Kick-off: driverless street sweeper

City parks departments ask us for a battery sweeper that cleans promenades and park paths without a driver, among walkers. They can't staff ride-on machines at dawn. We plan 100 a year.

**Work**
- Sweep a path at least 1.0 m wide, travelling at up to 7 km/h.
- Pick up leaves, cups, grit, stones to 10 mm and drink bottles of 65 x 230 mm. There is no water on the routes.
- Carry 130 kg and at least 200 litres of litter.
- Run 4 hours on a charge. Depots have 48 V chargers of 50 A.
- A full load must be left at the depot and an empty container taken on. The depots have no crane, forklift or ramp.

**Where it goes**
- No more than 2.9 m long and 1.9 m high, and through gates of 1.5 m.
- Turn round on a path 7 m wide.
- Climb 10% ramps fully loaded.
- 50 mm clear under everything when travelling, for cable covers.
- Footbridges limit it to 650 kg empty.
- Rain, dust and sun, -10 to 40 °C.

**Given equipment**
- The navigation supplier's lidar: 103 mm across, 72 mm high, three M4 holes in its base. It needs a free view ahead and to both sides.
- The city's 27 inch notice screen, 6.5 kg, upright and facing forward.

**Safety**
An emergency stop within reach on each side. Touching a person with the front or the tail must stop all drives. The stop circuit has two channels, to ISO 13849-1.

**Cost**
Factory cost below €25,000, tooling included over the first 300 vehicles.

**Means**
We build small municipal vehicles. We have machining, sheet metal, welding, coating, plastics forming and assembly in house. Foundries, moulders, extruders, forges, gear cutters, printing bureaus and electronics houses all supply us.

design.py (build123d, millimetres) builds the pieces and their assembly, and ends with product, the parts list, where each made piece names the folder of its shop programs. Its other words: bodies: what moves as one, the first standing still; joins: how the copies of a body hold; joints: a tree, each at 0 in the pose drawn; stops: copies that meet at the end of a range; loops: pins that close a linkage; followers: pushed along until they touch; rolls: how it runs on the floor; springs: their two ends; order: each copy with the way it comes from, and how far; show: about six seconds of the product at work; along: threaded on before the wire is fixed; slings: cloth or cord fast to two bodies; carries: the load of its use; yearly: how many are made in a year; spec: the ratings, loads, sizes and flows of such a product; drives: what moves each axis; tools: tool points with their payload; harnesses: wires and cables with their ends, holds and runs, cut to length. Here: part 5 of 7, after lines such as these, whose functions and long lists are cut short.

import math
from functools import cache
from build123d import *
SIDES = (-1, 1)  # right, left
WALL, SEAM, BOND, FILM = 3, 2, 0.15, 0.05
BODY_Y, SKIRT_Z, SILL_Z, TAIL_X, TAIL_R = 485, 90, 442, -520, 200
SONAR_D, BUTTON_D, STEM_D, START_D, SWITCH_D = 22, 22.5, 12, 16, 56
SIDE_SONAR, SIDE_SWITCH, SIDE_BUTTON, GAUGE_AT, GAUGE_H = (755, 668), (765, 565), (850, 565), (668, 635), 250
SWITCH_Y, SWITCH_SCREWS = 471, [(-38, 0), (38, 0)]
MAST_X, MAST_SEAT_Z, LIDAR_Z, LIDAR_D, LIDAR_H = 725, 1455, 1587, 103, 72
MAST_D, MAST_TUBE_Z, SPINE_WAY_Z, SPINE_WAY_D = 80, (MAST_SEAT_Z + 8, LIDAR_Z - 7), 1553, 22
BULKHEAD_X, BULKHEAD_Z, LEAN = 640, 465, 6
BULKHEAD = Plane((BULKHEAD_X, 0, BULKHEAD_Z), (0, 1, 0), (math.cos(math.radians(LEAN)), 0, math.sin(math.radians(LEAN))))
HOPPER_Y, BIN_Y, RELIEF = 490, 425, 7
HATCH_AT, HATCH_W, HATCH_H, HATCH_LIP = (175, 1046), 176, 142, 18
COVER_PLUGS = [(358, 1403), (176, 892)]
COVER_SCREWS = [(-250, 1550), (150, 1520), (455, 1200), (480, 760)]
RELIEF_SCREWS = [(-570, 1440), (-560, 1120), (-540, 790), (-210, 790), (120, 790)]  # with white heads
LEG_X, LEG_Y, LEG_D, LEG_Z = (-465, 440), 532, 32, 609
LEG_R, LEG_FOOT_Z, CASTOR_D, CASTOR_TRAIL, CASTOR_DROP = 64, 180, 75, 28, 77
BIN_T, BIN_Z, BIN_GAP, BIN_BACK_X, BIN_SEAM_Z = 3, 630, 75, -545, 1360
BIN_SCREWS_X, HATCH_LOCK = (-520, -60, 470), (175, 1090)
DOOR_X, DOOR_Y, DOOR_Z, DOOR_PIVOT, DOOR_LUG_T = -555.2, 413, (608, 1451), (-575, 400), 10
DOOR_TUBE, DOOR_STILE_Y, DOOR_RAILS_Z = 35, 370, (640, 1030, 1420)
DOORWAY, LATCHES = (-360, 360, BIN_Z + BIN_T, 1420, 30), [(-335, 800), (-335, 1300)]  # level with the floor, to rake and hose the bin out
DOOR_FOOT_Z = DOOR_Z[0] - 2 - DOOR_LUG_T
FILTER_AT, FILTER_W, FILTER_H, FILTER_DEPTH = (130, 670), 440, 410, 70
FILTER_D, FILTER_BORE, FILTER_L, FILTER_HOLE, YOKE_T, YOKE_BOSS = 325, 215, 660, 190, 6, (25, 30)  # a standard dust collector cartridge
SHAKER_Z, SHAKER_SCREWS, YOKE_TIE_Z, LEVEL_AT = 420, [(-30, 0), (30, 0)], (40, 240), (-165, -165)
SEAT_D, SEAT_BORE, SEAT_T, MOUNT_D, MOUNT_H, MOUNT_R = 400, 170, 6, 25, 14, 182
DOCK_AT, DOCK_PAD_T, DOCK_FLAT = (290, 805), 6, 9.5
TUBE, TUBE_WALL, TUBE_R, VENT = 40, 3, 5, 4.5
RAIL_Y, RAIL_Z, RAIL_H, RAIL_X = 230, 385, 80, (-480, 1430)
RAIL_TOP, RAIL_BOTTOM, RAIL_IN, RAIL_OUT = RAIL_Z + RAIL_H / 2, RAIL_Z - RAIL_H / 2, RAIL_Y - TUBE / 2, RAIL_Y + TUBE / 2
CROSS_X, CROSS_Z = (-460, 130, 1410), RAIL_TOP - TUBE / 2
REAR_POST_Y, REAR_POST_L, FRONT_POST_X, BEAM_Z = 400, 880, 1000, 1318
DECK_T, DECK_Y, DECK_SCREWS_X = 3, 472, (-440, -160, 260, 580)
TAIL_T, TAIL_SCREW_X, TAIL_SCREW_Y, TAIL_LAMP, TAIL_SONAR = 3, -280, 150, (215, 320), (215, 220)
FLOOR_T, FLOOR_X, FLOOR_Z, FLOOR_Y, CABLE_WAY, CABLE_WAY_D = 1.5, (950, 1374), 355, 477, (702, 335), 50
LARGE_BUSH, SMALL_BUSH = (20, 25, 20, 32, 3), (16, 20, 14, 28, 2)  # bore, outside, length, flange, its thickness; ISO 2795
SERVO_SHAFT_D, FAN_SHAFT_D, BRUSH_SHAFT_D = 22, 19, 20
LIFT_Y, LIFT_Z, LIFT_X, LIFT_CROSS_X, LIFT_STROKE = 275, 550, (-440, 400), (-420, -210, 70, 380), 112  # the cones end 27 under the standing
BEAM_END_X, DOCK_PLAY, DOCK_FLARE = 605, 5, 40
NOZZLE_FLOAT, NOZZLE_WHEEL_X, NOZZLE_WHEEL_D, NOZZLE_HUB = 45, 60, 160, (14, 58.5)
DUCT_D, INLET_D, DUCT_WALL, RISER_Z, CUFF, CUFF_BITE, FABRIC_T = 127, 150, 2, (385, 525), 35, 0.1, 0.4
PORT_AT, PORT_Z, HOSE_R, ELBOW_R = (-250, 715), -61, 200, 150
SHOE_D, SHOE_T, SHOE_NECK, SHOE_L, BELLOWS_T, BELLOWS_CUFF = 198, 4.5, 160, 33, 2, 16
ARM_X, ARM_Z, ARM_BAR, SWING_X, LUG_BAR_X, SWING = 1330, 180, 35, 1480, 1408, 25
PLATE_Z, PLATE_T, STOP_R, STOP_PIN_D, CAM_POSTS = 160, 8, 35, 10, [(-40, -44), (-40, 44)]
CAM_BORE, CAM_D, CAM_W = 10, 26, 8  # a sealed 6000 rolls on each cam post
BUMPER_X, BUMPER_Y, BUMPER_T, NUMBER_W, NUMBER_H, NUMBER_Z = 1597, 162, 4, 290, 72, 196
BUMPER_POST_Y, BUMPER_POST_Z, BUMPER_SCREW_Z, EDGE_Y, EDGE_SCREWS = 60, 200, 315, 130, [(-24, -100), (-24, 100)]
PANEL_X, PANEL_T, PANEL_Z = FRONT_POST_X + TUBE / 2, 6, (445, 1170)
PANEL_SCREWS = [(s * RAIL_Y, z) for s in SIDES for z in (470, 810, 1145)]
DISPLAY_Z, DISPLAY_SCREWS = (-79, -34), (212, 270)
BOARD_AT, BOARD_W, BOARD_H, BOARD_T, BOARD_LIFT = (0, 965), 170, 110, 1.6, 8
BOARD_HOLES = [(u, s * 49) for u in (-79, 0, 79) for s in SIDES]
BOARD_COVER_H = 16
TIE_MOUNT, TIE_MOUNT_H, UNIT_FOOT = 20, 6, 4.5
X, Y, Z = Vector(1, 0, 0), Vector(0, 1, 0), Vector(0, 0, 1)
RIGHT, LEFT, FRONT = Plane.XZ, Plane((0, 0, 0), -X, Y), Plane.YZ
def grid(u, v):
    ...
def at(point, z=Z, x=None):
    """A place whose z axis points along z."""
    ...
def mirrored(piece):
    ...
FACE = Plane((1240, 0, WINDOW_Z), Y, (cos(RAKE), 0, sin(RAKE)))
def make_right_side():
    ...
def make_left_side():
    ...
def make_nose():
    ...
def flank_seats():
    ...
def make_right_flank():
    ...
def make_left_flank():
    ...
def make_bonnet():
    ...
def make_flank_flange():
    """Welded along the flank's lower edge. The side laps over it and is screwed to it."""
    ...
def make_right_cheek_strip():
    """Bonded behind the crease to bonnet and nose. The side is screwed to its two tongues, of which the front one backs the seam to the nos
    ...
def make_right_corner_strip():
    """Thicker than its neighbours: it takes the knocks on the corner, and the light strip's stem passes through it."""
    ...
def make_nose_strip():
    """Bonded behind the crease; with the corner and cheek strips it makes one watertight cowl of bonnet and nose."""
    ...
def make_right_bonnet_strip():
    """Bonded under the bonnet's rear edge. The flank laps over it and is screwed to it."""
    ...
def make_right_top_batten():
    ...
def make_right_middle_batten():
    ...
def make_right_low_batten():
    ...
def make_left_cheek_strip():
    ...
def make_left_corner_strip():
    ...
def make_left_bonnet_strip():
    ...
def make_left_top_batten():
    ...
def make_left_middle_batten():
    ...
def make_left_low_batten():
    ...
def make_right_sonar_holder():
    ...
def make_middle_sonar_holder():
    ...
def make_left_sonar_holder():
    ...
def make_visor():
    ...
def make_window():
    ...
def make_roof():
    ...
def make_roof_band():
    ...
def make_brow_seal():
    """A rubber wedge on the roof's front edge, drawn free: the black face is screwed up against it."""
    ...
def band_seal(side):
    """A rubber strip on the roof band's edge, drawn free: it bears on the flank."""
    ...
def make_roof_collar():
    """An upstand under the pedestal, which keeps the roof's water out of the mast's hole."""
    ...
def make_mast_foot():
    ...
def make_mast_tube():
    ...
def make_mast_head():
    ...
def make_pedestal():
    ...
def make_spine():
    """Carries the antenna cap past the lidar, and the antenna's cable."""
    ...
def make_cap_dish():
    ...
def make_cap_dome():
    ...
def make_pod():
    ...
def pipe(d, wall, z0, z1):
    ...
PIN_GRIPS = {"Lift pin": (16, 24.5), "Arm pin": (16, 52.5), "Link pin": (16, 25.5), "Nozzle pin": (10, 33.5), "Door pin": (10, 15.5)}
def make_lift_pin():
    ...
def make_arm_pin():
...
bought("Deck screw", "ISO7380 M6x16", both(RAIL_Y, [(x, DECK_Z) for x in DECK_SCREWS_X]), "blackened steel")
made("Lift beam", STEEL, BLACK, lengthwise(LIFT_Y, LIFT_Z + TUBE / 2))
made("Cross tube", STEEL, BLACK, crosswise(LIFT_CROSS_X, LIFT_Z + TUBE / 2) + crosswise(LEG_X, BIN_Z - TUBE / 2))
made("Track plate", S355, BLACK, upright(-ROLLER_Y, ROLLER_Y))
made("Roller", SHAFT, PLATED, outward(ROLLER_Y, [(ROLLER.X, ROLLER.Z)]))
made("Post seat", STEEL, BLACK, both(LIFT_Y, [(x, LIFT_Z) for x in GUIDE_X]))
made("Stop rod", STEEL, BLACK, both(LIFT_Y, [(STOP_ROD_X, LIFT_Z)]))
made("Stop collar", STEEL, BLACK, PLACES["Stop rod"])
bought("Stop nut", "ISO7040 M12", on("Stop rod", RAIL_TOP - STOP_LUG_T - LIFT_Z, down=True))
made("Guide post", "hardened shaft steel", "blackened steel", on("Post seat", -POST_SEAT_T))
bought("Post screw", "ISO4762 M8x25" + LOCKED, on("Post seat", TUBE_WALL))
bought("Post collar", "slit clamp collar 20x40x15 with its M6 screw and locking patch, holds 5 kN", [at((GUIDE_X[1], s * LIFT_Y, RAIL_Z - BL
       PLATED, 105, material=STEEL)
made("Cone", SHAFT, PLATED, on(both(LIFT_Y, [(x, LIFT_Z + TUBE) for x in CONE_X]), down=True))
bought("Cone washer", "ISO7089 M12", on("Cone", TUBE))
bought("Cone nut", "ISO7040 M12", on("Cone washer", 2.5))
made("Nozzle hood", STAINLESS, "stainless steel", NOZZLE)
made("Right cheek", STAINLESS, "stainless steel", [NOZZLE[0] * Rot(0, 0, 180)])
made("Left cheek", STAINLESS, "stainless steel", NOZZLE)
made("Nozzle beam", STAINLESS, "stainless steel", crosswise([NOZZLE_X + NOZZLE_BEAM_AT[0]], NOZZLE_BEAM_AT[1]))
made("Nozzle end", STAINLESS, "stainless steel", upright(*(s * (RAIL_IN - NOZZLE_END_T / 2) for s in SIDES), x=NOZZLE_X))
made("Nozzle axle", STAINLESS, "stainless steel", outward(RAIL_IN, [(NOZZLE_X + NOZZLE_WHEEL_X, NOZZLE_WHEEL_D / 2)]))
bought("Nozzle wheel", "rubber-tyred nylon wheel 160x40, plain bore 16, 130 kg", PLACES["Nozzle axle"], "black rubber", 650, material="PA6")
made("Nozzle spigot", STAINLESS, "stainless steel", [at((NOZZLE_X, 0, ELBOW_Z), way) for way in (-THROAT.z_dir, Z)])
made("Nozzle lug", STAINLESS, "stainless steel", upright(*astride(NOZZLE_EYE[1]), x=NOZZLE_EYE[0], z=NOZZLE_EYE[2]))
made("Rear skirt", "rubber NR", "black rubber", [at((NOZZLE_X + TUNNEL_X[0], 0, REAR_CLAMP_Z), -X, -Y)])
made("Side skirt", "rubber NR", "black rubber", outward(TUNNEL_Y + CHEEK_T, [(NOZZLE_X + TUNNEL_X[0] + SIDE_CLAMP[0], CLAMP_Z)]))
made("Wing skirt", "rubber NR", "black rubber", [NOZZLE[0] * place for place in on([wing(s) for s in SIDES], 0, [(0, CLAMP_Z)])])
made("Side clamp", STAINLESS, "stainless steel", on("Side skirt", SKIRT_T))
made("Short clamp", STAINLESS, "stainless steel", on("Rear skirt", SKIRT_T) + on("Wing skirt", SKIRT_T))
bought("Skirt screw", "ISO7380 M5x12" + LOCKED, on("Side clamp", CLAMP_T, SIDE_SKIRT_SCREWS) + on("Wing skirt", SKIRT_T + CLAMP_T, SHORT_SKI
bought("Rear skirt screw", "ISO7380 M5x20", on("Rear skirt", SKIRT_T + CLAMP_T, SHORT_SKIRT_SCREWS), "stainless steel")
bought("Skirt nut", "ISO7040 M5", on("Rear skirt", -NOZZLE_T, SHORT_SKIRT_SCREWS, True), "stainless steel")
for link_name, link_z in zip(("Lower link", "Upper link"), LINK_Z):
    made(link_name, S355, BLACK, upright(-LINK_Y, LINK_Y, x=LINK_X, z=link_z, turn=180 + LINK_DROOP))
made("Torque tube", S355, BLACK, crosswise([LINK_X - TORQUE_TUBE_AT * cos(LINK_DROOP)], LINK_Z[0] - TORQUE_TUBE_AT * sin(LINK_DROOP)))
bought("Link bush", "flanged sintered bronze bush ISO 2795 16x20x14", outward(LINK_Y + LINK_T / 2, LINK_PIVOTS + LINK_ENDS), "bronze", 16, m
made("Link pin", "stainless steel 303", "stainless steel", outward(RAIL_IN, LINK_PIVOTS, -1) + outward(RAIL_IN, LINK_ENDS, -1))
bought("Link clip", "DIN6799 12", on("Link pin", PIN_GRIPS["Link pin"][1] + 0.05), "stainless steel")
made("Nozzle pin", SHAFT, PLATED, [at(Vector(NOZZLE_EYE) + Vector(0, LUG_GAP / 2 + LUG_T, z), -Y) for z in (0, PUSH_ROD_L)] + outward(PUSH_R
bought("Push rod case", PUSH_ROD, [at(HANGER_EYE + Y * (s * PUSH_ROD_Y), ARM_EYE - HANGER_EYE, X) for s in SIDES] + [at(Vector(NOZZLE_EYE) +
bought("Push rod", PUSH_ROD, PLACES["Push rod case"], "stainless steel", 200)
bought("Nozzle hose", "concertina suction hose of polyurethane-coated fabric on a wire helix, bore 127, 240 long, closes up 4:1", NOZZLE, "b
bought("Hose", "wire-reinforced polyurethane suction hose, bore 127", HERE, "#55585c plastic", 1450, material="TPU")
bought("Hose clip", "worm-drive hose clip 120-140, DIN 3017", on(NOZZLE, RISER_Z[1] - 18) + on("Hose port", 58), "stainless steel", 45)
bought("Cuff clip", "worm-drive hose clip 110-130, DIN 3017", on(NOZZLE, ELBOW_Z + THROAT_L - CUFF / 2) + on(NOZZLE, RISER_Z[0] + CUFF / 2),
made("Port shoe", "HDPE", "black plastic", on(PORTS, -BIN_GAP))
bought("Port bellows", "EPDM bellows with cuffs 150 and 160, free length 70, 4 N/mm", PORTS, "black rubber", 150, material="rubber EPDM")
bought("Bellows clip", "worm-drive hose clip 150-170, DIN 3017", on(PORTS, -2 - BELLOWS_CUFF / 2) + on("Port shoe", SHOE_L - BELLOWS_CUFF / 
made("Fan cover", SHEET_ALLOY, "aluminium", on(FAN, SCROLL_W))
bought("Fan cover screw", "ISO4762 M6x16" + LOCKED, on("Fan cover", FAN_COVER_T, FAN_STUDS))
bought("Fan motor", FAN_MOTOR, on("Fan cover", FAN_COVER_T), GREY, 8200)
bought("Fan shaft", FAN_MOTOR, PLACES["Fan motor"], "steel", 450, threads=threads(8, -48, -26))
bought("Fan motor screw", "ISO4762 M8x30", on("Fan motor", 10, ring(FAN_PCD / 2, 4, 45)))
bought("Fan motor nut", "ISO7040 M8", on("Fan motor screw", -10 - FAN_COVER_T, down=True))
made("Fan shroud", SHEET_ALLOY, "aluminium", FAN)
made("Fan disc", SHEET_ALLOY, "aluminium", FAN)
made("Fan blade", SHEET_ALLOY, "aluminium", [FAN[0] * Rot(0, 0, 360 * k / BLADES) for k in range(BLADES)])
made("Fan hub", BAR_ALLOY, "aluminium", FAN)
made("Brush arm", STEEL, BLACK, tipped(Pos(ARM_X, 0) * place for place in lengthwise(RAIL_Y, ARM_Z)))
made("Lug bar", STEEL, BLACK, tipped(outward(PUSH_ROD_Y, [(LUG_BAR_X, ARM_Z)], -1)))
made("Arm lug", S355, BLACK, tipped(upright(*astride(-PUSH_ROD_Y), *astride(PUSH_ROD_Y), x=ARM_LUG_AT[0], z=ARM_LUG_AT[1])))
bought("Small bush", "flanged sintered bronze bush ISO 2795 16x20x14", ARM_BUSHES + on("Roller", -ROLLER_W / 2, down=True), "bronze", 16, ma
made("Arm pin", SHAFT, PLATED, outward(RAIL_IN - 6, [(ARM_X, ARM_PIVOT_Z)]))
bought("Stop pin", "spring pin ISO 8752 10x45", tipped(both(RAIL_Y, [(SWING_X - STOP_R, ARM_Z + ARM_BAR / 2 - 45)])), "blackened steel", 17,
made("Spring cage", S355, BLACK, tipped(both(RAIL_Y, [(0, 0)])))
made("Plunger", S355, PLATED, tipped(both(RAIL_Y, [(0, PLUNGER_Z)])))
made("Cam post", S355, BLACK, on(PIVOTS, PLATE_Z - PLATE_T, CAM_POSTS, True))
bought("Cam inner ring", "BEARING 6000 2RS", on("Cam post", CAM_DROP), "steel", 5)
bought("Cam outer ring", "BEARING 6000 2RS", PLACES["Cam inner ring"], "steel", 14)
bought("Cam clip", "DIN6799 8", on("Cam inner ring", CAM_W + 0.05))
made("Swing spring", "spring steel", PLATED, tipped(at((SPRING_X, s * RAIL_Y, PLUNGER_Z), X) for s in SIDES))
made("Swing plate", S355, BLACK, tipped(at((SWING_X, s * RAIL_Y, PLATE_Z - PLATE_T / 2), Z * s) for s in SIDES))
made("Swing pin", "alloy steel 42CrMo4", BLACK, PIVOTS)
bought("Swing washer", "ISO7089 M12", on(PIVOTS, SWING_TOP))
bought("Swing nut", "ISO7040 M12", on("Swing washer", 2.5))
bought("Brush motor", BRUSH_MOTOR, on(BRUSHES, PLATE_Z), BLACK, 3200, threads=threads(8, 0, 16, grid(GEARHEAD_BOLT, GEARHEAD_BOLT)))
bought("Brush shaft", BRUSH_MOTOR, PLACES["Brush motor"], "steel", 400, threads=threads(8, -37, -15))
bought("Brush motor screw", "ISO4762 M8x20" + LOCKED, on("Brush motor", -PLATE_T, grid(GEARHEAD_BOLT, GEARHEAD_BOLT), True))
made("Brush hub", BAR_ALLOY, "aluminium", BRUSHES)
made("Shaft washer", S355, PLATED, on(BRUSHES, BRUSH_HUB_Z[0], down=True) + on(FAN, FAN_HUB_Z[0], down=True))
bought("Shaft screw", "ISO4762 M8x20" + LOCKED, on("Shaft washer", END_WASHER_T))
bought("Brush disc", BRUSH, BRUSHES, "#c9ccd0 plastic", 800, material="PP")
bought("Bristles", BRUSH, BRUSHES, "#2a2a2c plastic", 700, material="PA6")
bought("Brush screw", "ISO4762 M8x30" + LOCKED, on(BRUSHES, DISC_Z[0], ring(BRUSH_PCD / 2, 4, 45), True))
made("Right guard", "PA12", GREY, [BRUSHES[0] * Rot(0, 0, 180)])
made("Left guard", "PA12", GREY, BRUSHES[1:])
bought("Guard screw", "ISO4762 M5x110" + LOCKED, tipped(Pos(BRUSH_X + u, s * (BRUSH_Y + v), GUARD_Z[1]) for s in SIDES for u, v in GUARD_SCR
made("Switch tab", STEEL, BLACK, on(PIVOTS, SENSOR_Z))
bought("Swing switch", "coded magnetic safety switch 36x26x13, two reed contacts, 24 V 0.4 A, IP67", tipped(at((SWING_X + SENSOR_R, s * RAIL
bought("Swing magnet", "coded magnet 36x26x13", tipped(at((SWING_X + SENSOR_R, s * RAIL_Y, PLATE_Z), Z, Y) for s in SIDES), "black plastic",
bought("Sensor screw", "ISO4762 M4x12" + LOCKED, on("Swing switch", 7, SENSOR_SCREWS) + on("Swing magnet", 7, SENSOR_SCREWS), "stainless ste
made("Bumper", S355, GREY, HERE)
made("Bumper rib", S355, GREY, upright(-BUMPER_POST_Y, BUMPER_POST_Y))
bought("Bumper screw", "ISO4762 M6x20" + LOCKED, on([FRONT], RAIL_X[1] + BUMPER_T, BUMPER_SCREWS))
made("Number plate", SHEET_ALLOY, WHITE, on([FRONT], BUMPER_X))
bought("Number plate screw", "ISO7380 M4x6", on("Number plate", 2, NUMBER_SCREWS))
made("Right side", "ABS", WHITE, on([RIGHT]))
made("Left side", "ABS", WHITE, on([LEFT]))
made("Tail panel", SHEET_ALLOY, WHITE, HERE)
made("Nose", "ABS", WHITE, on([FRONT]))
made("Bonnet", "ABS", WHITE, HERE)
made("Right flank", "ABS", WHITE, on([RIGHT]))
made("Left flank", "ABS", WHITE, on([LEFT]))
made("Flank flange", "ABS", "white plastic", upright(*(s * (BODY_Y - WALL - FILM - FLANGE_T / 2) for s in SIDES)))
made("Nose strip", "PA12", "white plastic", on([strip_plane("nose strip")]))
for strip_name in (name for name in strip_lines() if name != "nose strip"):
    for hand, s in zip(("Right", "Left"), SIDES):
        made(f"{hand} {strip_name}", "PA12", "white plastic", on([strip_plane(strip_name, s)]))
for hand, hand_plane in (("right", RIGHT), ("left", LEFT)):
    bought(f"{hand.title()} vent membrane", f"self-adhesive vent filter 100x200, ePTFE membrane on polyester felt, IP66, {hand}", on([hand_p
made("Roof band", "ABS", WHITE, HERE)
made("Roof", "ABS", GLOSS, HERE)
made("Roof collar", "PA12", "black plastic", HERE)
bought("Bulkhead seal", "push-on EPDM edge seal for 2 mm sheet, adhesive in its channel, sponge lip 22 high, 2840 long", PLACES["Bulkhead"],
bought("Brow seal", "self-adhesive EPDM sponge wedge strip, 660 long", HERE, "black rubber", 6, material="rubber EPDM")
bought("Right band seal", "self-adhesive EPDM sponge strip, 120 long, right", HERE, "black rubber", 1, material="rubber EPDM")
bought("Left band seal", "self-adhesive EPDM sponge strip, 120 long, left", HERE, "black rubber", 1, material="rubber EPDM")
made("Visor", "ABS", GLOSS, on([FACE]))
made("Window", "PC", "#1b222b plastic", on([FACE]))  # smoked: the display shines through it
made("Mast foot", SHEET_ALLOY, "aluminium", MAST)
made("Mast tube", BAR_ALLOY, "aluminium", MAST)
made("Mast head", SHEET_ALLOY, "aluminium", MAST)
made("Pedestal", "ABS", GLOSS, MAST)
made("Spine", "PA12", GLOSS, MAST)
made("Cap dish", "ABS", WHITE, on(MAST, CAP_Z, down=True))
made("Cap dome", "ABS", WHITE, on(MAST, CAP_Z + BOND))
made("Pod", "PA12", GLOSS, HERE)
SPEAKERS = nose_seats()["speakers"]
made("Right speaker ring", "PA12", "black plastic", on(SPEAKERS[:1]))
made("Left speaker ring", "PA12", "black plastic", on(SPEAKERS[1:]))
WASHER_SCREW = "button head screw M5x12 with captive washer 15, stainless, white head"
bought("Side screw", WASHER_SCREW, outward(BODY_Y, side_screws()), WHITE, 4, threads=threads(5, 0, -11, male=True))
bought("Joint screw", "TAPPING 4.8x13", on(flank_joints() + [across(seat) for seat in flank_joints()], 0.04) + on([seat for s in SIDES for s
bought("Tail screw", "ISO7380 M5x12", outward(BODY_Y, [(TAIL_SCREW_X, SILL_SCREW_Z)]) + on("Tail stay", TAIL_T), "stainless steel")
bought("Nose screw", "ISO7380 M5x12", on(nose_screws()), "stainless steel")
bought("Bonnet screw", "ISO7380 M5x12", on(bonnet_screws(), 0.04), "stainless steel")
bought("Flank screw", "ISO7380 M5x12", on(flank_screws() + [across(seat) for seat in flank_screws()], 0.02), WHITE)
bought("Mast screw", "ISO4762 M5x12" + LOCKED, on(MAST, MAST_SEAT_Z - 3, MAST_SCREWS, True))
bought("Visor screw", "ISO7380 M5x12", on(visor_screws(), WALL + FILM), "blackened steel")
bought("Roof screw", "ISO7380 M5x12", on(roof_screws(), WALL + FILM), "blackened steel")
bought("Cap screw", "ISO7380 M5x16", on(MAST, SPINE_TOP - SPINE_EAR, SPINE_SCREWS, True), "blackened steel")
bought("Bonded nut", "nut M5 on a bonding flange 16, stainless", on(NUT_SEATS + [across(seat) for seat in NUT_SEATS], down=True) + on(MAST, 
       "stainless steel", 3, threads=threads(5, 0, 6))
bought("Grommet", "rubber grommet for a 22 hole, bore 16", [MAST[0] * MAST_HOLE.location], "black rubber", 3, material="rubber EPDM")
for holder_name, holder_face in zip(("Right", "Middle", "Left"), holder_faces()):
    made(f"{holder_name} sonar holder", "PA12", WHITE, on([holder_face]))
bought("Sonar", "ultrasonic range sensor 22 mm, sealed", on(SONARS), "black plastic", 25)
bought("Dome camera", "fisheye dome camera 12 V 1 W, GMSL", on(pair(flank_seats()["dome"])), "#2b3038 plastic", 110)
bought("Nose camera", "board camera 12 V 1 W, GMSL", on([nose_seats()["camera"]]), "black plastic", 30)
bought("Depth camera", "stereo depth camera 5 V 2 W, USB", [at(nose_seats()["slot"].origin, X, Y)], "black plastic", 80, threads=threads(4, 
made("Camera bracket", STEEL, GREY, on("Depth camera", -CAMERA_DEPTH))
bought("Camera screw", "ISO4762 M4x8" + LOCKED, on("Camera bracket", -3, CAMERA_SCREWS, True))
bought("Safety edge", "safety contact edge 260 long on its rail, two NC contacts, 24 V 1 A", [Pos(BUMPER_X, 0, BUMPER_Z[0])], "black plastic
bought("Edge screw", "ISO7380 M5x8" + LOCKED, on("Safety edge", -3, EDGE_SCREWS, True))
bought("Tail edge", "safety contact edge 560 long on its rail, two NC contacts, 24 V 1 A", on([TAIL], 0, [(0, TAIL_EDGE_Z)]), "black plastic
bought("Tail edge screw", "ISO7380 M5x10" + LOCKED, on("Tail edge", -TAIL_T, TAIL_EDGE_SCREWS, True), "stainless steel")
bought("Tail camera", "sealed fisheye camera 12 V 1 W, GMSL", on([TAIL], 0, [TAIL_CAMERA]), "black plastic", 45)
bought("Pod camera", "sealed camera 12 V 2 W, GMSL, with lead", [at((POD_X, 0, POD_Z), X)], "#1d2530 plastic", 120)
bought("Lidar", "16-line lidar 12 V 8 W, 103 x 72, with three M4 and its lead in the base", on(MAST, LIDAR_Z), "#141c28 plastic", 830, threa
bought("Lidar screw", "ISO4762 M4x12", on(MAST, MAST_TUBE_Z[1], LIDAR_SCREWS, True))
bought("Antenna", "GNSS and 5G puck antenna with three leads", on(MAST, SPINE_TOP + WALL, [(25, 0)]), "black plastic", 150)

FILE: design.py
bought("Speaker", "sealed loudspeaker 96 mm 8 ohm 10 W", on(SPEAKERS, -SPEAKER_DEPTH), "black plastic", 250)
bought("Right light strip", "flexible LED strip 24 V 3 W in smoked silicone, right", on([RIGHT]), "#4d5560 plastic", 25)
bought("Left light strip", "flexible LED strip 24 V 3 W in smoked silicone, left", on([LEFT]), "#4d5560 plastic", 25)
bought("Tail lamp", "LED tail lamp 24 V 2 W", on([TAIL], 0, [(-s * TAIL_LAMP[0], TAIL_LAMP[1]) for s in SIDES]), "#c0281e plastic", 90)
bought("Charge gauge", "LED bar charge gauge 24 V 1 W", outward(BODY_Y, [GAUGE_AT]), "#6f93a8 plastic", 70)
bought("Stop button", "emergency stop button 22 mm, two NC contacts, 24 V 3 A", on(pair(flank_seats()["stop"]), 0.12), "#a3202a plastic", 60, threads=threads(22, 0, -14, male=True, pitch=1))
bought("Start button", "sealed push button 16 mm, one NO contact, 24 V 2 A", outward(BODY_Y, [SIDE_BUTTON]), "#35373b paint", 20, threads=threads(START_D, 0, -30, male=True, pitch=1))
bought("Isolator", "battery isolator switch 48 V 150 A with removable key", PLACES["Switch bracket"][:1], "#7d8288 plastic", 250, threads=stud_threads("Isolator"))
bought("Charge socket", "sealed charging socket 48 V 50 A with cap, shrouded terminals and NC pilot contact", PLACES["Switch bracket"][1:], "#7d8288 plastic", 140)
bought("Switch screw", "ISO4762 M5x16", on("Switch bracket", 4, SWITCH_SCREWS))
bought("Switch nut", "ISO7040 M5", on("Switch bracket", -3, SWITCH_SCREWS, True))
bought("Display", "open-frame LED display 27 inch, 24 V 45 W, HDMI", on([FACE]), "#20252c plastic", 6500)
bought("Display screw", "ISO7380 M6x10", on([FACE], DISPLAY_Z[0] + 3, grid(*DISPLAY_SCREWS)))
made("Mounting panel", SHEET_ALLOY, "aluminium", on([PANEL]))
bought("Panel screw", "ISO4762 M6x20", on([PANEL], 0, PANEL_SCREWS))
made("Control board", "FR4", "green", on([PANEL], BOARD_LIFT, [BOARD_AT]))
bought("Standoff", "brass hexagon standoff M3x8, male-female", on("Control board", -BOARD_LIFT, BOARD_HOLES), "brass", 2, threads=threads(3, 0, -PANEL_T, male=True) + threads(3, BOARD_LIFT, 2))
made("Board cover", "PA12", "black plastic", PLACES["Control board"])
bought("Board screw", "ISO4762 M3x20", on("Board cover", BOARD_COVER_H, BOARD_HOLES))
for unit_name, (unit_kind, unit_finish, unit_grams) in {
    "Fuse box": ("fuse box 58 V with minus bar and CAN junction with 120 ohm terminator: fuses 70, 50, 35, 10, 10, 10 and 5 A", "black plastic", 600),
    "Traction controller": ("brushless motor controller 48 V 50 A, 80 A peak with brake output and enable loop, CAN", "aluminium", 1700),
    "Brush driver": ("two-channel DC motor driver 48 V 2 x 10 A with current limit, CAN", "aluminium", 450),
    "Converter": ("DC-DC converter 48 V to 24 V 360 W with fused input and outputs", "aluminium", 550),
    "Safety relay": ("two-channel safety relay 24 V with monitored reset, two contacts 6 A", "#d9b310 plastic", 250),
    "Sonar hub": ("ultrasonic sensor controller 5 V 2 W, 12 channels, USB", "black plastic", 250),
    "Computer": ("fanless navigation computer 24 V 60 W with IMU, GNSS receiver and 5G modem", "aluminium", 3400),
    "Main fuse": ("bolt-down fuse 58 V 100 A in covered holder", "black plastic", 130),
    "Contactor": ("sealed contactor 48 V 150 A with NC mirror contact and precharge socket, coil 24 V with suppressor", "black plastic", 450),
    "Precharge resistor": ("aluminium-housed resistor 22 ohm 50 W with leads", "aluminium", 60),
}.items():
    bought(unit_name, unit_kind, on([UNITS[unit_name][0]], 0, UNITS[unit_name][1]), unit_finish, unit_grams, threads=stud_threads(unit_name))
bought("Terminal nut", "insulated terminal nut M8, brass in a closed nylon cap", [place * at(mouth + way * 2, way) for name in ("Main fuse", "Isolator", "Contactor") for place in PLACES[name] for mouth, way in studs(name)],
       "#c0281e plastic", 9, threads=threads(8, 0, 14))
bought("Unit screw", "ISO4762 M4x10", [place for plane in (PANEL, PANEL_BACK) for place in on([plane], UNIT_FOOT, unit_holes(plane))])
bought("Bulkhead screw", "ISO4762 M5x16", on([BULKHEAD], UNIT_FOOT, unit_holes(BULKHEAD)))
bought("Bulkhead nut", "ISO7040 M5", on([BULKHEAD], -2, unit_holes(BULKHEAD), True))

# Where the harnesses are tied: the piece, a point on it, the way it faces and the way the bundle runs.
BRIDGE_TOP = RAIL_TOP + BRIDGE_T
TIES = {
    "battery outrigger": ("Outrigger-1", (BULKHEAD_X + TUBE, -335, RAIL_TOP + TUBE / 2), X, Z),
    "battery bridge": ("Bridge-1", (870, -224, BRIDGE_TOP), Z, X),
    "battery post": ("Front post-1", (FRONT_POST_X, -RAIL_OUT, 500), -Y, X),
    "charge bridge": ("Bridge-1", (870, 224, BRIDGE_TOP), Z, X),
    "charge post": ("Front post-2", (FRONT_POST_X, RAIL_OUT, 485), Y, X),
    "motor bridge": ("Bridge-1", (925, -128, RAIL_TOP), -Z, X),
    "motor outrigger": ("Outrigger-1", (BULKHEAD_X + TUBE / 2, -120, RAIL_TOP), -Z, X),
    "motor deck": ("Deck-1", (400, 15, RAIL_TOP), -Z, X - Y),
    "motor member": ("Crossmember-2", (CROSS_X[1], 150, RAIL_TOP - TUBE), -Z, X),
    "ram bridge": ("Bridge-1", (925, -92, RAIL_TOP), -Z, X),
    "ram outrigger": ("Outrigger-1", (BULKHEAD_X + TUBE / 2, -80, RAIL_TOP), -Z, X),
    "ram deck": ("Deck-1", (440, 64, RAIL_TOP), -Z, X),
    "right bumper": ("Bumper post-1", (CROSS_X[2] - TUBE / 2, -BUMPER_POST_Y, 280), -X, Z),
    "right tail": ("Crossmember-1", (CROSS_X[0], -120, RAIL_TOP - TUBE), -Z, Y),
    **{f"hopper yoke {k}": ("Filter yoke-1", YOKE.from_local_coords((0, z, YOKE_T / 2)), Y, YOKE.y_dir) for k, z in enumerate(YOKE_TIE_Z, 1)},
}
for n, hand, lead, s in ((1, "right", "antenna", -1), (2, "left", "lidar", 1)):
    TIES |= {f"{lead} beam": (f"Roof beam-{n}", (880, s * RAIL_IN, BEAM_Z), Y * -s, X), f"{lead} bracket": ("Mast bracket-1", (MAST_X + 45, s * 60, MAST_SEAT_Z - 3), -Z, X + Y * s)}
    TIES |= {f"{hand} post {key}": (f"Front post-{n}", (FRONT_POST_X - TUBE / 2, s * RAIL_Y, z), -X, Z) for key, z in (("top", 900), ("foot", 580))}
    TIES |= {f"{hand} pillar {key}": (f"Rear post-{n}", Vector(post_x(z), s * REAR_POST_Y, z) + BULKHEAD.z_dir * (TUBE / 2), BULKHEAD.z_dir, Z) for key, z in (("foot", 535), ("top", 1040))}
    TIES |= {f"{hand} deck {key}": ("Deck-1", (x, s * 330, RAIL_TOP), -Z, X) for key, x in ((1, 570), (2, 270), (3, -210))}
    TIES |= {f"{hand} {key}": (f"Rail-{n}", (x, s * RAIL_Y, RAIL_TOP), Z, X) for key, x in (("arch", 1120), ("cheek", 1270))}
    TIES |= {f"{hand} sill": (f"Rail-{n}", (815, s * RAIL_OUT, 409), Y * s, X),
             f"{hand} member": ("Front crossmember-1", (CROSS_X[2], s * 110, RAIL_TOP), Z, Y),
             f"{hand} carrier": ("Lower carrier-1", FACE.from_local_coords((s * RAIL_OUT, -DISPLAY_SCREWS[1], -180)), Y * -s, FACE.y_dir),
             f"{hand} hanger": (f"Outer hanger-{n}", (ARM_X + 14, s * (RAIL_OUT + 6), 300), Y * s, Z)}
MOUNTED = [key for key, (host, *_) in TIES.items() if not host.startswith(("Deck", "Mast", "Outer", "Filter")) and key not in ("motor bridge", "ram bridge")]  # the others have slots
bought("Tie mount", "adhesive cable tie mount 20x20, nylon", [at(*TIES[key][1:]) for key in MOUNTED], "black plastic", 1, material="PA6")

# ---- Hopper
made("Hopper beam", STEEL, BLACK, lengthwise(LIFT_Y, BIN_Z - TUBE / 2))
made("Leg", S355, WHITE, [Pos(x, s * (LIFT_Y + TUBE / 2), LEG_Z) * Rot(0, 0, s * 90) for s in SIDES for x in LEG_X])
CASTORS = both(LEG_Y, [(x, CASTOR_Z) for x in LEG_X])
made("Leg plug", STEEL, WHITE, CASTORS)
DOCK_GUIDES = outward(LIFT_Y + TUBE / 2 + DOCK_PLAY, [(x, LEG_Z) for x in LEG_X])
made("Right dock guide", STEEL, BLACK, DOCK_GUIDES[:2])
made("Left dock guide", STEEL, BLACK, DOCK_GUIDES[2:])
CASTOR = "swivel castor 75 mm with brake, stem M12, 80 kg"
bought("Castor stem", CASTOR, CASTORS[::2], PLATED, 70, threads=threads(12, 0, 20, male=True))
bought("Castor fork", CASTOR, CASTORS[::2], "#55585c paint", 220)
CASTOR_WHEELS = [place * Pos(CASTOR_TRAIL, 0, -CASTOR_DROP) * RIGHT.location for place in CASTORS]
bought("Castor wheel", CASTOR, CASTOR_WHEELS[::2], "black plastic", 130)
RIGID_CASTOR = "rigid castor 75 mm with brake, stem M12 with lock nut, 80 kg"  # the front legs stand too near the vehicle's sides for a swivel
bought("Rigid castor", RIGID_CASTOR, CASTORS[1::2], "#55585c paint", 260, threads=threads(12, 0, 20, male=True))
bought("Rigid castor wheel", RIGID_CASTOR, CASTOR_WHEELS[1::2], "black plastic", 130)
made("Bin tub", SHEET_ALLOY, WHITE, HERE)
made("Bin roof", SHEET_ALLOY, WHITE, HERE)
made("Bin wall", SHEET_ALLOY, WHITE, upright(*(s * (BIN_Y - BIN_T / 2) for s in SIDES)))
made("Door frame", SHEET_ALLOY, WHITE, on([FRONT], BIN_BACK_X))
made("Deflector", SHEET_ALLOY, WHITE, on([BULKHEAD], -BIN_GAP - BIN_T, [(PORT_AT[0], PORT_AT[1] + 100)]))

made("Filter box", SHEET_ALLOY, WHITE, on([FILTER]))
made("Filter box end", SHEET_ALLOY, WHITE, [FILTER.location * place for place in upright(*(s * (FILTER_H + BIN_T) / 2 for s in SIDES))])
made("Cover stay", BAR_ALLOY, WHITE, outward(HOPPER_Y - WALL, COVER_SCREWS))
made("Relief stay", BAR_ALLOY, WHITE, outward(HOPPER_Y - RELIEF - WALL, RELIEF_SCREWS))
made("Hatch stay", BAR_ALLOY, WHITE, outward(HOPPER_Y - RELIEF, [HATCH_LOCK]))
bought("Bin screw", "ISO7380 M6x16", both(LIFT_Y, [(x, BIN_Z + BIN_T) for x in BIN_SCREWS_X]), "stainless steel")
bought("Filter mount", "rubber-metal mount 25x14, stud and socket M6, 300 N/mm", on([FILTER], FILTER_DEPTH, FILTER_MOUNTS), "#202020 paint", 22, threads=threads(6, 0, -15, male=True) + threads(6, MOUNT_H, MOUNT_H - 7))
made("Seat seal", "foam", "black foam", on([FILTER], FILTER_DEPTH))
made("Filter seat", SHEET_ALLOY, WHITE, on([FILTER], FILTER_DEPTH + MOUNT_H))
bought("Seat screw", "ISO4762 M6x12" + LOCKED, on("Filter seat", SEAT_T, FILTER_MOUNTS), "stainless steel")
bought("Filter", "washable pleated polyester filter cartridge 325x215x660, 10 m2, with a gasket let into its open end", on("Filter seat", SEAT_T), "#e8e2cf plastic", 4800)
made("Filter yoke", SHEET_ALLOY, WHITE, on([YOKE]))
made("Yoke rib", SHEET_ALLOY, WHITE, [YOKE.location * Rot(0, 90, 0)])
made("Yoke boss", BAR_ALLOY, WHITE, on("Filter", YOKE_L))
bought("Filter knob", "star knob 63 with M10 bush and sealing washer, DIN 6336", on("Filter", FILTER_L), "black plastic", 60, threads=threads(10, 0, 16))
bought("Shaker", "sealed vibration motor 24 V 20 W, 150 N", on([YOKE], YOKE_T / 2, [(0, SHAKER_Z)]), "aluminium", 450)
bought("Shaker screw", "ISO4762 M5x20", on("Shaker", 6, SHAKER_SCREWS), "stainless steel")
bought("Shaker nut", "ISO7040 M5", on("Shaker", -YOKE_T, SHAKER_SCREWS, True), "stainless steel")
bought("Level sensor", "ultrasonic level sensor 24 V, two wires, 4-20 mA, M22", on([FILTER], FILTER_DEPTH, [LEVEL_AT]), "black plastic", 60, threads=threads(22, 0, -16, male=True, pitch=1))
bought("Dock pad", "docking contact pad, 4 poles, 24 V 5 A, stem M22", on([BULKHEAD], -BIN_GAP, [DOCK_AT]), "black plastic", 30, threads=threads(22, 0, -14, male=True, pitch=1))
bought("Dock contact", "docking contact with sprung pins of 24 stroke, 4 poles, 24 V 5 A, stem M22", on([BULKHEAD], -2, [DOCK_AT], True), "black plastic", 110, threads=threads(22, 0, -14, male=True, pitch=1))
bought("Clinch nut", "self-clinching nut M6, stainless", on("Display screw", -6, down=True), "stainless steel", 3, threads=threads(6, -2.2, 4.1))
bought("Filter screw", "ISO4017 M10x55" + LOCKED, on("Yoke boss", -YOKE_BOSS[1], down=True), "stainless steel")
made("Door seal", "foam", "black foam", on("Door frame", -BIN_T))
made("Door", SHEET_ALLOY, WHITE, HERE)
made("Door stile", BAR_ALLOY, WHITE, both(DOOR_STILE_Y, [(DOOR_X - BIN_T - DOOR_TUBE / 2, 0)]))
made("Door rail", BAR_ALLOY, WHITE, [place for z in DOOR_RAILS_Z for place in crosswise([DOOR_X - BIN_T - DOOR_TUBE / 2], z)])
made("Lower door lug", SHEET_ALLOY, WHITE, [Pos(0, 0, DOOR_FOOT_Z)])
made("Upper door lug", SHEET_ALLOY, WHITE, [Pos(0, 0, DOOR_Z[1] + 2)])
bought("Door washer", "NYLON M10", on("Lower door lug", DOOR_LUG_T, [DOOR_PIVOT]))
made("Door pin", "stainless steel 303", "stainless steel", on(HERE, DOOR_Z[0] + BIN_T, [DOOR_PIVOT], True) + on("Upper door lug", DOOR_LUG_T, [DOOR_PIVOT], True))
LATCH = "quarter-turn compression latch with T handle and detent, 6 mm pull-up, 1100 N, body M22"
bought("Latch body", LATCH, [at((DOOR_X - BIN_T, y, z), -X, -Y) for y, z in LATCHES], "chrome", 50, threads=threads(22, 0, -13, male=True, pitch=1))
bought("Latch handle", LATCH, PLACES["Latch body"], "black plastic", 60, threads=threads(5, -16, -5))
bought("Latch pawl", "ramped steel pawl 45x30x4 for a latch with a square of 8", on("Latch body", -LATCH_REACH, down=True), PLATED, 50, material=S355)
bought("Pawl screw", "ISO7380 M5x10" + LOCKED, on("Latch pawl", 4))
made("Right cover", "ABS", WHITE, on([RIGHT]))
made("Left cover", "ABS", WHITE, on([LEFT]))
made("Hatch", SHEET_ALLOY, WHITE, outward(HOPPER_Y - RELIEF, [HATCH_AT]))
made("Hatch collar", SHEET_ALLOY, WHITE, [place * Rot(0, 0, turn) for place in PLACES["Hatch"] for turn in (0, 180)])
made("Hatch seal", "foam", "black foam", PLACES["Hatch"])
bought("Cover screw", WASHER_SCREW, on("Cover stay", WALL) + on("Relief stay", WALL) + on("Hatch stay", WALL), WHITE, 4, threads=threads(5, 0, -11, male=True))
bought("Blanking plug", "plain blanking plug 22 mm", outward(HOPPER_Y, COVER_PLUGS[:1]) + outward(HOPPER_Y - RELIEF, COVER_PLUGS[1:]), "black plastic", 3)

RIVET_NUTS = (("Deck screw", DECK_T, "Rail"), ("Panel screw", PANEL_T, "Front post"), ("Bumper screw", BUMPER_T, ["Front crossmember-1"] * 2 + ["Bumper post-1", "Bumper post-2"]), ("Bin screw", BIN_T, "Hopper beam"),
              ("Filter mount", 0, "Filter box"))
bought("Rivet nut", "knurled thin-head rivet nut M6, steel", [place for screw, t, _ in RIVET_NUTS for place in on(screw, -t)], PLATED, 3, threads=threads(6, -6, -14))
NUTTED = {"Stop button": WALL + 0.6, "Latch body": BIN_T, "Level sensor": BIN_T, "Dock pad": BIN_T, "Dock contact": 2}
bought("Panel nut", "panel nut M22x1", [place for name, t in NUTTED.items() for place in on(name, -t, down=True)], PLATED, 6, threads=threads(22, 0, 4, pitch=1))
bought("Button nut", "panel nut M16x1", on("Start button", -WALL, down=True), PLATED, 3, threads=threads(START_D, 0, 4, pitch=1))
bought("Large clip", "DIN6799 12", [place for name in ("Lift pin", "Arm pin") for place in on(name, PIN_GRIPS[name][1] + 0.05)] + on("Nozzle axle", NOZZLE_HUB[1] + 0.05))
bought("Small clip", "DIN6799 8", [place for name in ("Nozzle pin", "Door pin") for place in on(name, PIN_GRIPS[name][1] + 0.05)] + on("Eye stud", 10.35))


def copies(name, piece=None):
    """A piece at each of its places; a standard part is built from its name in the parts list."""
    piece = standard(PIECES[name]["bought"]) if piece is None else piece
    return [place * piece for place in PLACES[name]]


if __name__ == "__main__":
    assembly = Compound(children=[
        *copies("Rail", make_rail()),  # Rail
        *copies("Crush sleeve", make_crush_sleeve()),  # Crush sleeve
        *copies("Crossmember", make_crossmember()),  # Crossmember
        *copies("Front crossmember", make_front_crossmember()),  # Front crossmember
        *copies("Bumper post", make_bumper_post()),  # Bumper post
        *copies("Outrigger", make_outrigger()),  # Outrigger
        *copies("Rear post", make_rear_post()),  # Rear post
        *copies("Head bar", make_head_bar()),  # Head bar
        *copies("Front post", make_front_post()),  # Front post
        *copies("Roof beam", make_roof_beam()),  # Roof beam
        *copies("Bulkhead", make_bulkhead()),  # Bulkhead
        *copies("Keeper bar", make_keeper_bar()),  # Keeper bar
        *copies("Dock stop", make_dock_stop()),  # Dock stop
        *copies("Mast bracket", make_mast_bracket()),  # Mast bracket
        *copies("Battery tray", make_battery_tray()),  # Battery tray
        *copies("Tray gusset", make_tray_gusset()),  # Tray gusset
        *copies("Spring seat", make_spring_seat()),  # Spring seat
        *copies("Radius hanger", make_radius_hanger()),  # Radius hanger
        *copies("Bush block", make_bush_block()),  # Bush block
        *copies("Mudguard", make_mudguard()),  # Mudguard
        *copies("Right wheel house", make_right_wheel_house()),  # Right wheel house
        *copies("Left wheel house", make_left_wheel_house()),  # Left wheel house
        *copies("Sill tray", make_sill_tray()),  # Sill tray
        *copies("Undertray", make_undertray()),  # Undertray
        *copies("Tray grommet", grommet(CABLE_WAY_D, FLOOR_T, 40)),  # Tray grommet
        *copies("Ram lug", make_ram_lug()),  # Ram lug
        *copies("Stop lug", make_stop_lug()),  # Stop lug
        *copies("Bridge", make_bridge()),  # Bridge
        *copies("Riser", make_riser()),  # Riser
        *copies("Gallows", make_gallows()),  # Gallows
        *copies("Hose port", make_hose_port()),  # Hose port
        *copies("Fan inlet", make_fan_inlet()),  # Fan inlet
        *copies("Port collar", make_port_collar()),  # Port collar
        *copies("Fan guard", make_fan_guard()),  # Fan guard
        *copies("Scroll", make_scroll()),  # Scroll
        *copies("Inner duct wall", make_inner_duct_wall()),  # Inner duct wall
        *copies("Outer duct wall", make_outer_duct_wall()),  # Outer duct wall
        *copies("Duct lid", make_duct_lid()),  # Duct lid
        *copies("Fan stud", make_fan_stud()),  # Fan stud
        *copies("Outer hanger", make_outer_hanger()),  # Outer hanger
        *copies("Inner hanger", make_inner_hanger()),  # Inner hanger
        *copies("Eye stud", make_eye_stud()),  # Eye stud
        *copies("Upper carrier", make_upper_carrier()),  # Upper carrier
        *copies("Lower carrier", make_lower_carrier()),  # Lower carrier
        *copies("Sill stay", make_sill_stay()),  # Sill stay
        *copies("Post stay", make_post_stay()),  # Post stay
        *copies("Switch bracket", make_switch_bracket()),  # Switch bracket
        *copies("Tail stay", make_tail_stay()),  # Tail stay
        *copies("Low flank stay", make_low_flank_stay()),  # Low flank stay
        *copies("High flank stay", make_high_flank_stay()),  # High flank stay
        *copies("Rear flank stay", make_rear_flank_stay()),  # Rear flank stay
        *copies("Bonnet stay", make_bonnet_stay()),  # Bonnet stay
        *copies("Nose stay", make_nose_stay()),  # Nose stay
        *copies("Cheek stay", make_cheek_stay()),  # Cheek stay
        *copies("Large bush", flanged_bush(*LARGE_BUSH)),  # Large bush
        *copies("Rubber spring", make_rubber_spring()),  # Rubber spring
        *copies("Upper spring screw"),  # Upper spring screw
        *copies("Lower spring screw"),  # Lower spring screw
        *copies("Radius arm", make_radius_arm()),  # Radius arm
        *copies("Radius eye", make_radius_eye()),  # Radius eye
        *copies("Radius bush", make_radius_bush()),  # Radius bush
        *copies("Radius bolt"),  # Radius bolt
        *copies("Radius nut"),  # Radius nut
        *copies("Transaxle", make_transaxle()),  # Transaxle
        *copies("Axle shaft", make_axle_shaft()),  # Axle shaft
        *copies("Axle beam", make_axle_beam()),  # Axle beam
        *copies("Axle pad", make_axle_pad()),  # Axle pad
        *copies("Servo plate", make_servo_plate()),  # Servo plate
        *copies("Steering stop", make_steering_stop()),  # Steering stop
        *copies("Right knuckle", make_right_knuckle()),  # Right knuckle
        *copies("Left knuckle", make_left_knuckle()),  # Left knuckle
        *copies("Kingpin", make_kingpin()),  # Kingpin
        *copies("Kingpin nut"),  # Kingpin nut
        *copies("Stub axle", make_stub_axle()),  # Stub axle
        *copies("Wheel hub", make_wheel_hub()),  # Wheel hub
        *copies("Bearing spacer", make_bearing_spacer()),  # Bearing spacer
        *copies("Bearing inner ring", pipe(33.6, 4.3, 0, 15)),  # Bearing inner ring
        *copies("Bearing outer ring", pipe(52, 9.1, 0, 15)),  # Bearing outer ring
        *copies("Hub washer", make_hub_washer()),  # Hub washer
        *copies("Hub nut"),  # Hub nut
        *copies("Tyre", make_tyre()),  # Tyre
        *copies("Rim", make_rim()),  # Rim
        *copies("Wheel bolt", make_wheel_bolt()),  # Wheel bolt
        *copies("Steering servo", make_steering_servo()),  # Steering servo
        *copies("Servo shaft", output_shaft(SERVO_SHAFT_D, 12, 48)),  # Servo shaft
        *copies("Servo screw"),  # Servo screw
        *copies("Pitman arm", make_pitman_arm()),  # Pitman arm
        *copies("Pitman hub", make_pitman_hub()),  # Pitman hub
        *copies("Pitman screw"),  # Pitman screw
        *copies("Rod end", make_rod_end()),  # Rod end
        *copies("Rod end ball", make_rod_end_ball()),  # Rod end ball
        *copies("Jam nut"),  # Jam nut
        *copies("Tie rod", make_tie_rod()),  # Tie rod
        *copies("Ball bolt"),  # Ball bolt
        *copies("Ball nut"),  # Ball nut
        *copies("Battery", make_battery()),  # Battery
        *copies("Skirt bracket", make_skirt_bracket()),  # Skirt bracket
        *copies("Battery screw"),  # Battery screw
        *copies("Battery nut"),  # Battery nut
        *copies("Rocker shaft", make_rocker_shaft()),  # Rocker shaft
        *copies("Rocker arm", make_rocker_arm()),  # Rocker arm
        *copies("Rocker crank", make_rocker_crank()),  # Rocker crank
        *copies("Rocker bearing", make_rocker_bearing()),  # Rocker bearing
        *copies("Rocker screw"),  # Rocker screw
        *copies("Ram case", make_ram_case()),  # Ram case
        *copies("Ram rod", make_ram_rod()),  # Ram rod
        *copies("Lift pin", make_lift_pin()),  # Lift pin
        *copies("Deck", make_deck()),  # Deck
        *copies("Deck screw"),  # Deck screw
        *copies("Lift beam", make_lift_beam()),  # Lift beam
        *copies("Cross tube", make_cross_tube()),  # Cross tube
        *copies("Track plate", make_track_plate()),  # Track plate
        *copies("Roller", make_roller()),  # Roller
        *copies("Post seat", make_post_seat()),  # Post seat
        *copies("Stop rod", make_stop_rod()),  # Stop rod
        *copies("Stop collar", make_stop_collar()),  # Stop collar
        *copies("Stop nut"),  # Stop nut
        *copies("Guide post", make_guide_post()),  # Guide post
        *copies("Post screw"),  # Post screw
        *copies("Post collar", make_post_collar()),  # Post collar
        *copies("Cone", make_cone()),  # Cone
        *copies("Cone washer"),  # Cone washer
        *copies("Cone nut"),  # Cone nut
        *copies("Nozzle hood", make_nozzle_hood()),  # Nozzle hood
        *copies("Right cheek", make_right_cheek()),  # Right cheek
        *copies("Left cheek", make_left_cheek()),  # Left cheek
        *copies("Nozzle end", make_nozzle_end()),  # Nozzle end
        *copies("Nozzle beam", make_nozzle_beam()),  # Nozzle beam
        *copies("Nozzle axle", make_nozzle_axle()),  # Nozzle axle
        *copies("Nozzle wheel", make_nozzle_wheel()),  # Nozzle wheel
        *copies("Nozzle spigot", make_nozzle_spigot()),  # Nozzle spigot
        *copies("Nozzle lug", make_nozzle_lug()),  # Nozzle lug
        *copies("Rear skirt", make_rear_skirt()),  # Rear skirt
        *copies("Wing skirt", make_wing_skirt()),  # Wing skirt
        *copies("Side skirt", make_side_skirt()),  # Side skirt
        *copies("Short clamp", make_short_clamp()),  # Short clamp
        *copies("Side clamp", make_side_clamp()),  # Side clamp
        *copies("Skirt screw"),  # Skirt screw
        *copies("Rear skirt screw"),  # Rear skirt screw
        *copies("Skirt nut"),  # Skirt nut
        *copies("Lower link", make_lower_link()),  # Lower link
        *copies("Upper link", make_upper_link()),  # Upper link
        *copies("Torque tube", make_torque_tube()),  # Torque tube
        *copies("Link bush", flanged_bush(*SMALL_BUSH)),  # Link bush
        *copies("Link pin", make_link_pin()),  # Link pin
        *copies("Link clip"),  # Link clip
        *copies("Nozzle pin", make_nozzle_pin()),  # Nozzle pin
        *copies("Push rod case", make_push_rod_case()),  # Push rod case
        *copies("Push rod", make_push_rod()),  # Push rod
        *copies("Hose", make_hose()),  # Hose
        *copies("Hose clip", hose_clip(DUCT_D + 8)),  # Hose clip
        *copies("Nozzle hose", make_nozzle_hose()),  # Nozzle hose
        *copies("Cuff clip", hose_clip(DUCT_D + 2 * (FABRIC_T - 2 * CUFF_BITE))),  # Cuff clip
        *copies("Port shoe", make_port_shoe()),  # Port shoe
        *copies("Port bellows", make_port_bellows()),  # Port bellows
        *copies("Bellows clip", hose_clip(SHOE_NECK + 2 * BELLOWS_T)),  # Bellows clip
        *copies("Fan cover", make_fan_cover()),  # Fan cover
        *copies("Fan cover screw"),  # Fan cover screw
        *copies("Fan motor", make_fan_motor()),  # Fan motor
        *copies("Fan shaft", output_shaft(FAN_SHAFT_D, 12, 48)),  # Fan shaft
        *copies("Fan motor screw"),  # Fan motor screw
        *copies("Fan motor nut"),  # Fan motor nut
        *copies("Fan shroud", make_fan_shroud()),  # Fan shroud
        *copies("Fan disc", make_fan_disc()),  # Fan disc
        *copies("Fan blade", make_fan_blade()),  # Fan blade
        *copies("Fan hub", make_fan_hub()),  # Fan hub
        *copies("Brush arm", make_brush_arm()),  # Brush arm
        *copies("Lug bar", make_lug_bar()),  # Lug bar
        *copies("Arm lug", make_arm_lug()),  # Arm lug
        *copies("Small bush", flanged_bush(*SMALL_BUSH)),  # Small bush
        *copies("Arm pin", make_arm_pin()),  # Arm pin
        *copies("Stop pin", pipe(STOP_PIN_D + 0.04, 2, 0, 45)),  # Stop pin
        *copies("Spring cage", make_spring_cage()),  # Spring cage
        *copies("Plunger", make_plunger()),  # Plunger
        *copies("Cam post", make_cam_post()),  # Cam post
        *copies("Cam inner ring", pipe(15.1, 2.55, 0, CAM_W)),  # Cam inner ring
        *copies("Cam outer ring", pipe(CAM_D, 5.35, 0, CAM_W)),  # Cam outer ring
        *copies("Cam clip"),  # Cam clip
        *copies("Swing spring", make_swing_spring()),  # Swing spring
        *copies("Swing plate", make_swing_plate()),  # Swing plate
        *copies("Swing pin", make_swing_pin()),  # Swing pin
        *copies("Swing washer"),  # Swing washer
        *copies("Swing nut"),  # Swing nut
        *copies("Brush motor", make_brush_motor()),  # Brush motor
        *copies("Brush shaft", output_shaft(BRUSH_SHAFT_D, 10, 37)),  # Brush shaft
        *copies("Brush motor screw"),  # Brush motor screw
        *copies("Brush hub", make_brush_hub()),  # Brush hub
        *copies("Shaft washer", make_shaft_washer()),  # Shaft washer
        *copies("Shaft screw"),  # Shaft screw
        *copies("Brush disc", make_brush_disc()),  # Brush disc
        *copies("Bristles", make_bristles()),  # Bristles
        *copies("Brush screw"),  # Brush screw
        *copies("Right guard", make_right_guard()),  # Right guard
        *copies("Left guard", make_left_guard()),  # Left guard
        *copies("Guard screw"),  # Guard screw
        *copies("Switch tab", make_switch_tab()),  # Switch tab
        *copies("Swing switch", make_swing_switch()),  # Swing switch
        *copies("Swing magnet", make_swing_magnet()),  # Swing magnet
        *copies("Sensor screw"),  # Sensor screw
        *copies("Bumper", make_bumper()),  # Bumper
        *copies("Bumper rib", make_bumper_rib()),  # Bumper rib
        *copies("Bumper screw"),  # Bumper screw
        *copies("Number plate", make_number_plate()),  # Number plate
        *copies("Number plate screw"),  # Number plate screw
        *copies("Right side", make_right_side()),  # Right side
        *copies("Left side", make_left_side()),  # Left side
        *copies("Tail panel", make_tail_panel()),  # Tail panel
        *copies("Nose", make_nose()),  # Nose
        *copies("Bonnet", make_bonnet()),  # Bonnet
        *copies("Right flank", make_right_flank()),  # Right flank
        *copies("Left flank", make_left_flank()),  # Left flank
        *copies("Flank flange", make_flank_flange()),  # Flank flange
        *copies("Right cheek strip", make_right_cheek_strip()),  # Right cheek strip
        *copies("Left cheek strip", make_left_cheek_strip()),  # Left cheek strip
        *copies("Right corner strip", make_right_corner_strip()),  # Right corner strip
        *copies("Left corner strip", make_left_corner_strip()),  # Left corner strip
        *copies("Nose strip", make_nose_strip()),  # Nose strip
        *copies("Right bonnet strip", make_right_bonnet_strip()),  # Right bonnet strip
        *copies("Left bonnet strip", make_left_bonnet_strip()),  # Left bonnet strip
        *copies("Right top batten", make_right_top_batten()),  # Right top batten
        *copies("Left top batten", make_left_top_batten()),  # Left top batten
        *copies("Right middle batten", make_right_middle_batten()),  # Right middle batten
        *copies("Left middle batten", make_left_middle_batten()),  # Left middle batten
        *copies("Right low batten", make_right_low_batten()),  # Right low batten
        *copies("Left low batten", make_left_low_batten()),  # Left low batten
        *copies("Right vent membrane", make_right_vent_membrane()),  # Right vent membrane
        *copies("Left vent membrane", mirrored(make_right_vent_membrane())),  # Left vent membrane
        *copies("Roof band", make_roof_band()),  # Roof band
        *copies("Roof", make_roof()),  # Roof
        *copies("Roof collar", make_roof_collar()),  # Roof collar
        *copies("Bulkhead seal", make_bulkhead_seal()),  # Bulkhead seal
        *copies("Brow seal", make_brow_seal()),  # Brow seal
        *copies("Right band seal", band_seal(-1)),  # Right band seal
        *copies("Left band seal", band_seal(1)),  # Left band seal
        *copies("Visor", make_visor()),  # Visor
        *copies("Window", make_window()),  # Window
        *copies("Mast foot", make_mast_foot()),  # Mast foot
        *copies("Mast tube", make_mast_tube()),  # Mast tube
        *copies("Mast head", make_mast_head()),  # Mast head
        *copies("Pedestal", make_pedestal()),  # Pedestal
        *copies("Spine", make_spine()),  # Spine
        *copies("Cap dish", make_cap_dish()),  # Cap dish
        *copies("Cap dome", make_cap_dome()),  # Cap dome
        *copies("Pod", make_pod()),  # Pod
        *copies("Right speaker ring", make_right_speaker_ring()),  # Right speaker ring
        *copies("Left speaker ring", make_left_speaker_ring()),  # Left speaker ring
        *copies("Side screw", make_washer_screw()),  # Side screw
        *copies("Joint screw"),  # Joint screw
        *copies("Tail screw"),  # Tail screw
        *copies("Nose screw"),  # Nose screw
        *copies("Bonnet screw"),  # Bonnet screw
        *copies("Flank screw"),  # Flank screw
        *copies("Mast screw"),  # Mast screw
        *copies("Visor screw"),  # Visor screw
        *copies("Roof screw"),  # Roof screw
        *copies("Cap screw"),  # Cap screw
        *copies("Bonded nut", make_bonded_nut()),  # Bonded nut
        *copies("Grommet", grommet(SPINE_WAY_D, 5.5, 16)),  # Grommet
        *copies("Right sonar holder", make_right_sonar_holder()),  # Right sonar holder
        *copies("Middle sonar holder", make_middle_sonar_holder()),  # Middle sonar holder
        *copies("Left sonar holder", make_left_sonar_holder()),  # Left sonar holder
        *copies("Sonar", make_sonar()),  # Sonar
        *copies("Dome camera", make_dome_camera()),  # Dome camera
        *copies("Nose camera", make_nose_camera()),  # Nose camera
        *copies("Depth camera", make_depth_camera()),  # Depth camera
        *copies("Camera bracket", make_camera_bracket()),  # Camera bracket
        *copies("Camera screw"),  # Camera screw
        *copies("Safety edge", make_safety_edge()),  # Safety edge
        *copies("Edge screw"),  # Edge screw
        *copies("Tail edge", make_tail_edge()),  # Tail edge
        *copies("Tail edge screw"),  # Tail edge screw
        *copies("Tail camera", make_tail_camera()),  # Tail camera
        *copies("Pod camera", make_pod_camera()),  # Pod camera
        *copies("Lidar", make_lidar()),  # Lidar
        *copies("Lidar screw"),  # Lidar screw
        *copies("Antenna", make_antenna()),  # Antenna
        *copies("Speaker", make_speaker()),  # Speaker
        *copies("Right light strip", make_right_light_strip()),  # Right light strip
        *copies("Left light strip", mirrored(make_right_light_strip())),  # Left light strip
        *copies("Tail lamp", lamp("Tail lamp", 150, 40, 12)),  # Tail lamp
        *copies("Charge gauge", lamp("Charge gauge", 26, GAUGE_H, 5)),  # Charge gauge
        *copies("Stop button", make_stop_button()),  # Stop button
        *copies("Start button", make_start_button()),  # Start button
        *copies("Isolator", make_isolator()),  # Isolator
        *copies("Charge socket", make_charge_socket()),  # Charge socket
        *copies("Switch screw"),  # Switch screw
        *copies("Switch nut"),  # Switch nut
        *copies("Display", make_display()),  # Display
        *copies("Display screw"),  # Display screw
        *copies("Mounting panel", make_mounting_panel()),  # Mounting panel
        *copies("Panel screw"),  # Panel screw
        *copies("Control board", make_control_board()),  # Control board
        *copies("Standoff", make_standoff()),  # Standoff
        *copies("Board cover", make_board_cover()),  # Board cover
        *copies("Board screw"),  # Board screw
        *copies("Fuse box", unit("Fuse box")),  # Fuse box
        *copies("Traction controller", unit("Traction controller")),  # Traction controller
        *copies("Brush driver", unit("Brush driver")),  # Brush driver
        *copies("Converter", unit("Converter")),  # Converter
        *copies("Safety relay", unit("Safety relay")),  # Safety relay
        *copies("Sonar hub", unit("Sonar hub")),  # Sonar hub
        *copies("Computer", unit("Computer")),  # Computer
        *copies("Main fuse", unit("Main fuse")),  # Main fuse
        *copies("Contactor", unit("Contactor")),  # Contactor
        *copies("Precharge resistor", unit("Precharge resistor")),  # Precharge resistor
        *copies("Unit screw"),  # Unit screw
        *copies("Bulkhead screw"),  # Bulkhead screw
        *copies("Bulkhead nut"),  # Bulkhead nut
        *copies("Terminal nut", make_terminal_nut()),  # Terminal nut
        *copies("Tie mount", make_tie_mount()),  # Tie mount
        *copies("Hopper beam", make_hopper_beam()),  # Hopper beam
        *copies("Leg", make_leg()),  # Leg
        *copies("Leg plug", make_leg_plug()),  # Leg plug
        *copies("Right dock guide", make_right_dock_guide()),  # Right dock guide
        *copies("Left dock guide", make_left_dock_guide()),  # Left dock guide
        *copies("Castor stem", make_castor_stem()),  # Castor stem
        *copies("Castor fork", make_castor_fork()),  # Castor fork
        *copies("Castor wheel", make_castor_wheel()),  # Castor wheel
        *copies("Rigid castor", make_rigid_castor()),  # Rigid castor
        *copies("Rigid castor wheel", make_castor_wheel()),  # Rigid castor wheel
        *copies("Bin tub", make_bin_tub()),  # Bin tub
        *copies("Bin roof", make_bin_roof()),  # Bin roof
        *copies("Bin wall", make_bin_wall()),  # Bin wall
        *copies("Door frame", make_door_frame()),  # Door frame
        *copies("Deflector", make_deflector()),  # Deflector
        *copies("Filter box", make_filter_box()),  # Filter box
        *copies("Filter box end", make_filter_box_end()),  # Filter box end
        *copies("Cover stay", make_cover_stay()),  # Cover stay
        *copies("Relief stay", make_relief_stay()),  # Relief stay
        *copies("Hatch stay", make_hatch_stay()),  # Hatch stay
        *copies("Bin screw"),  # Bin screw
        *copies("Filter mount", make_filter_mount()),  # Filter mount
        *copies("Seat seal", make_seat_seal()),  # Seat seal
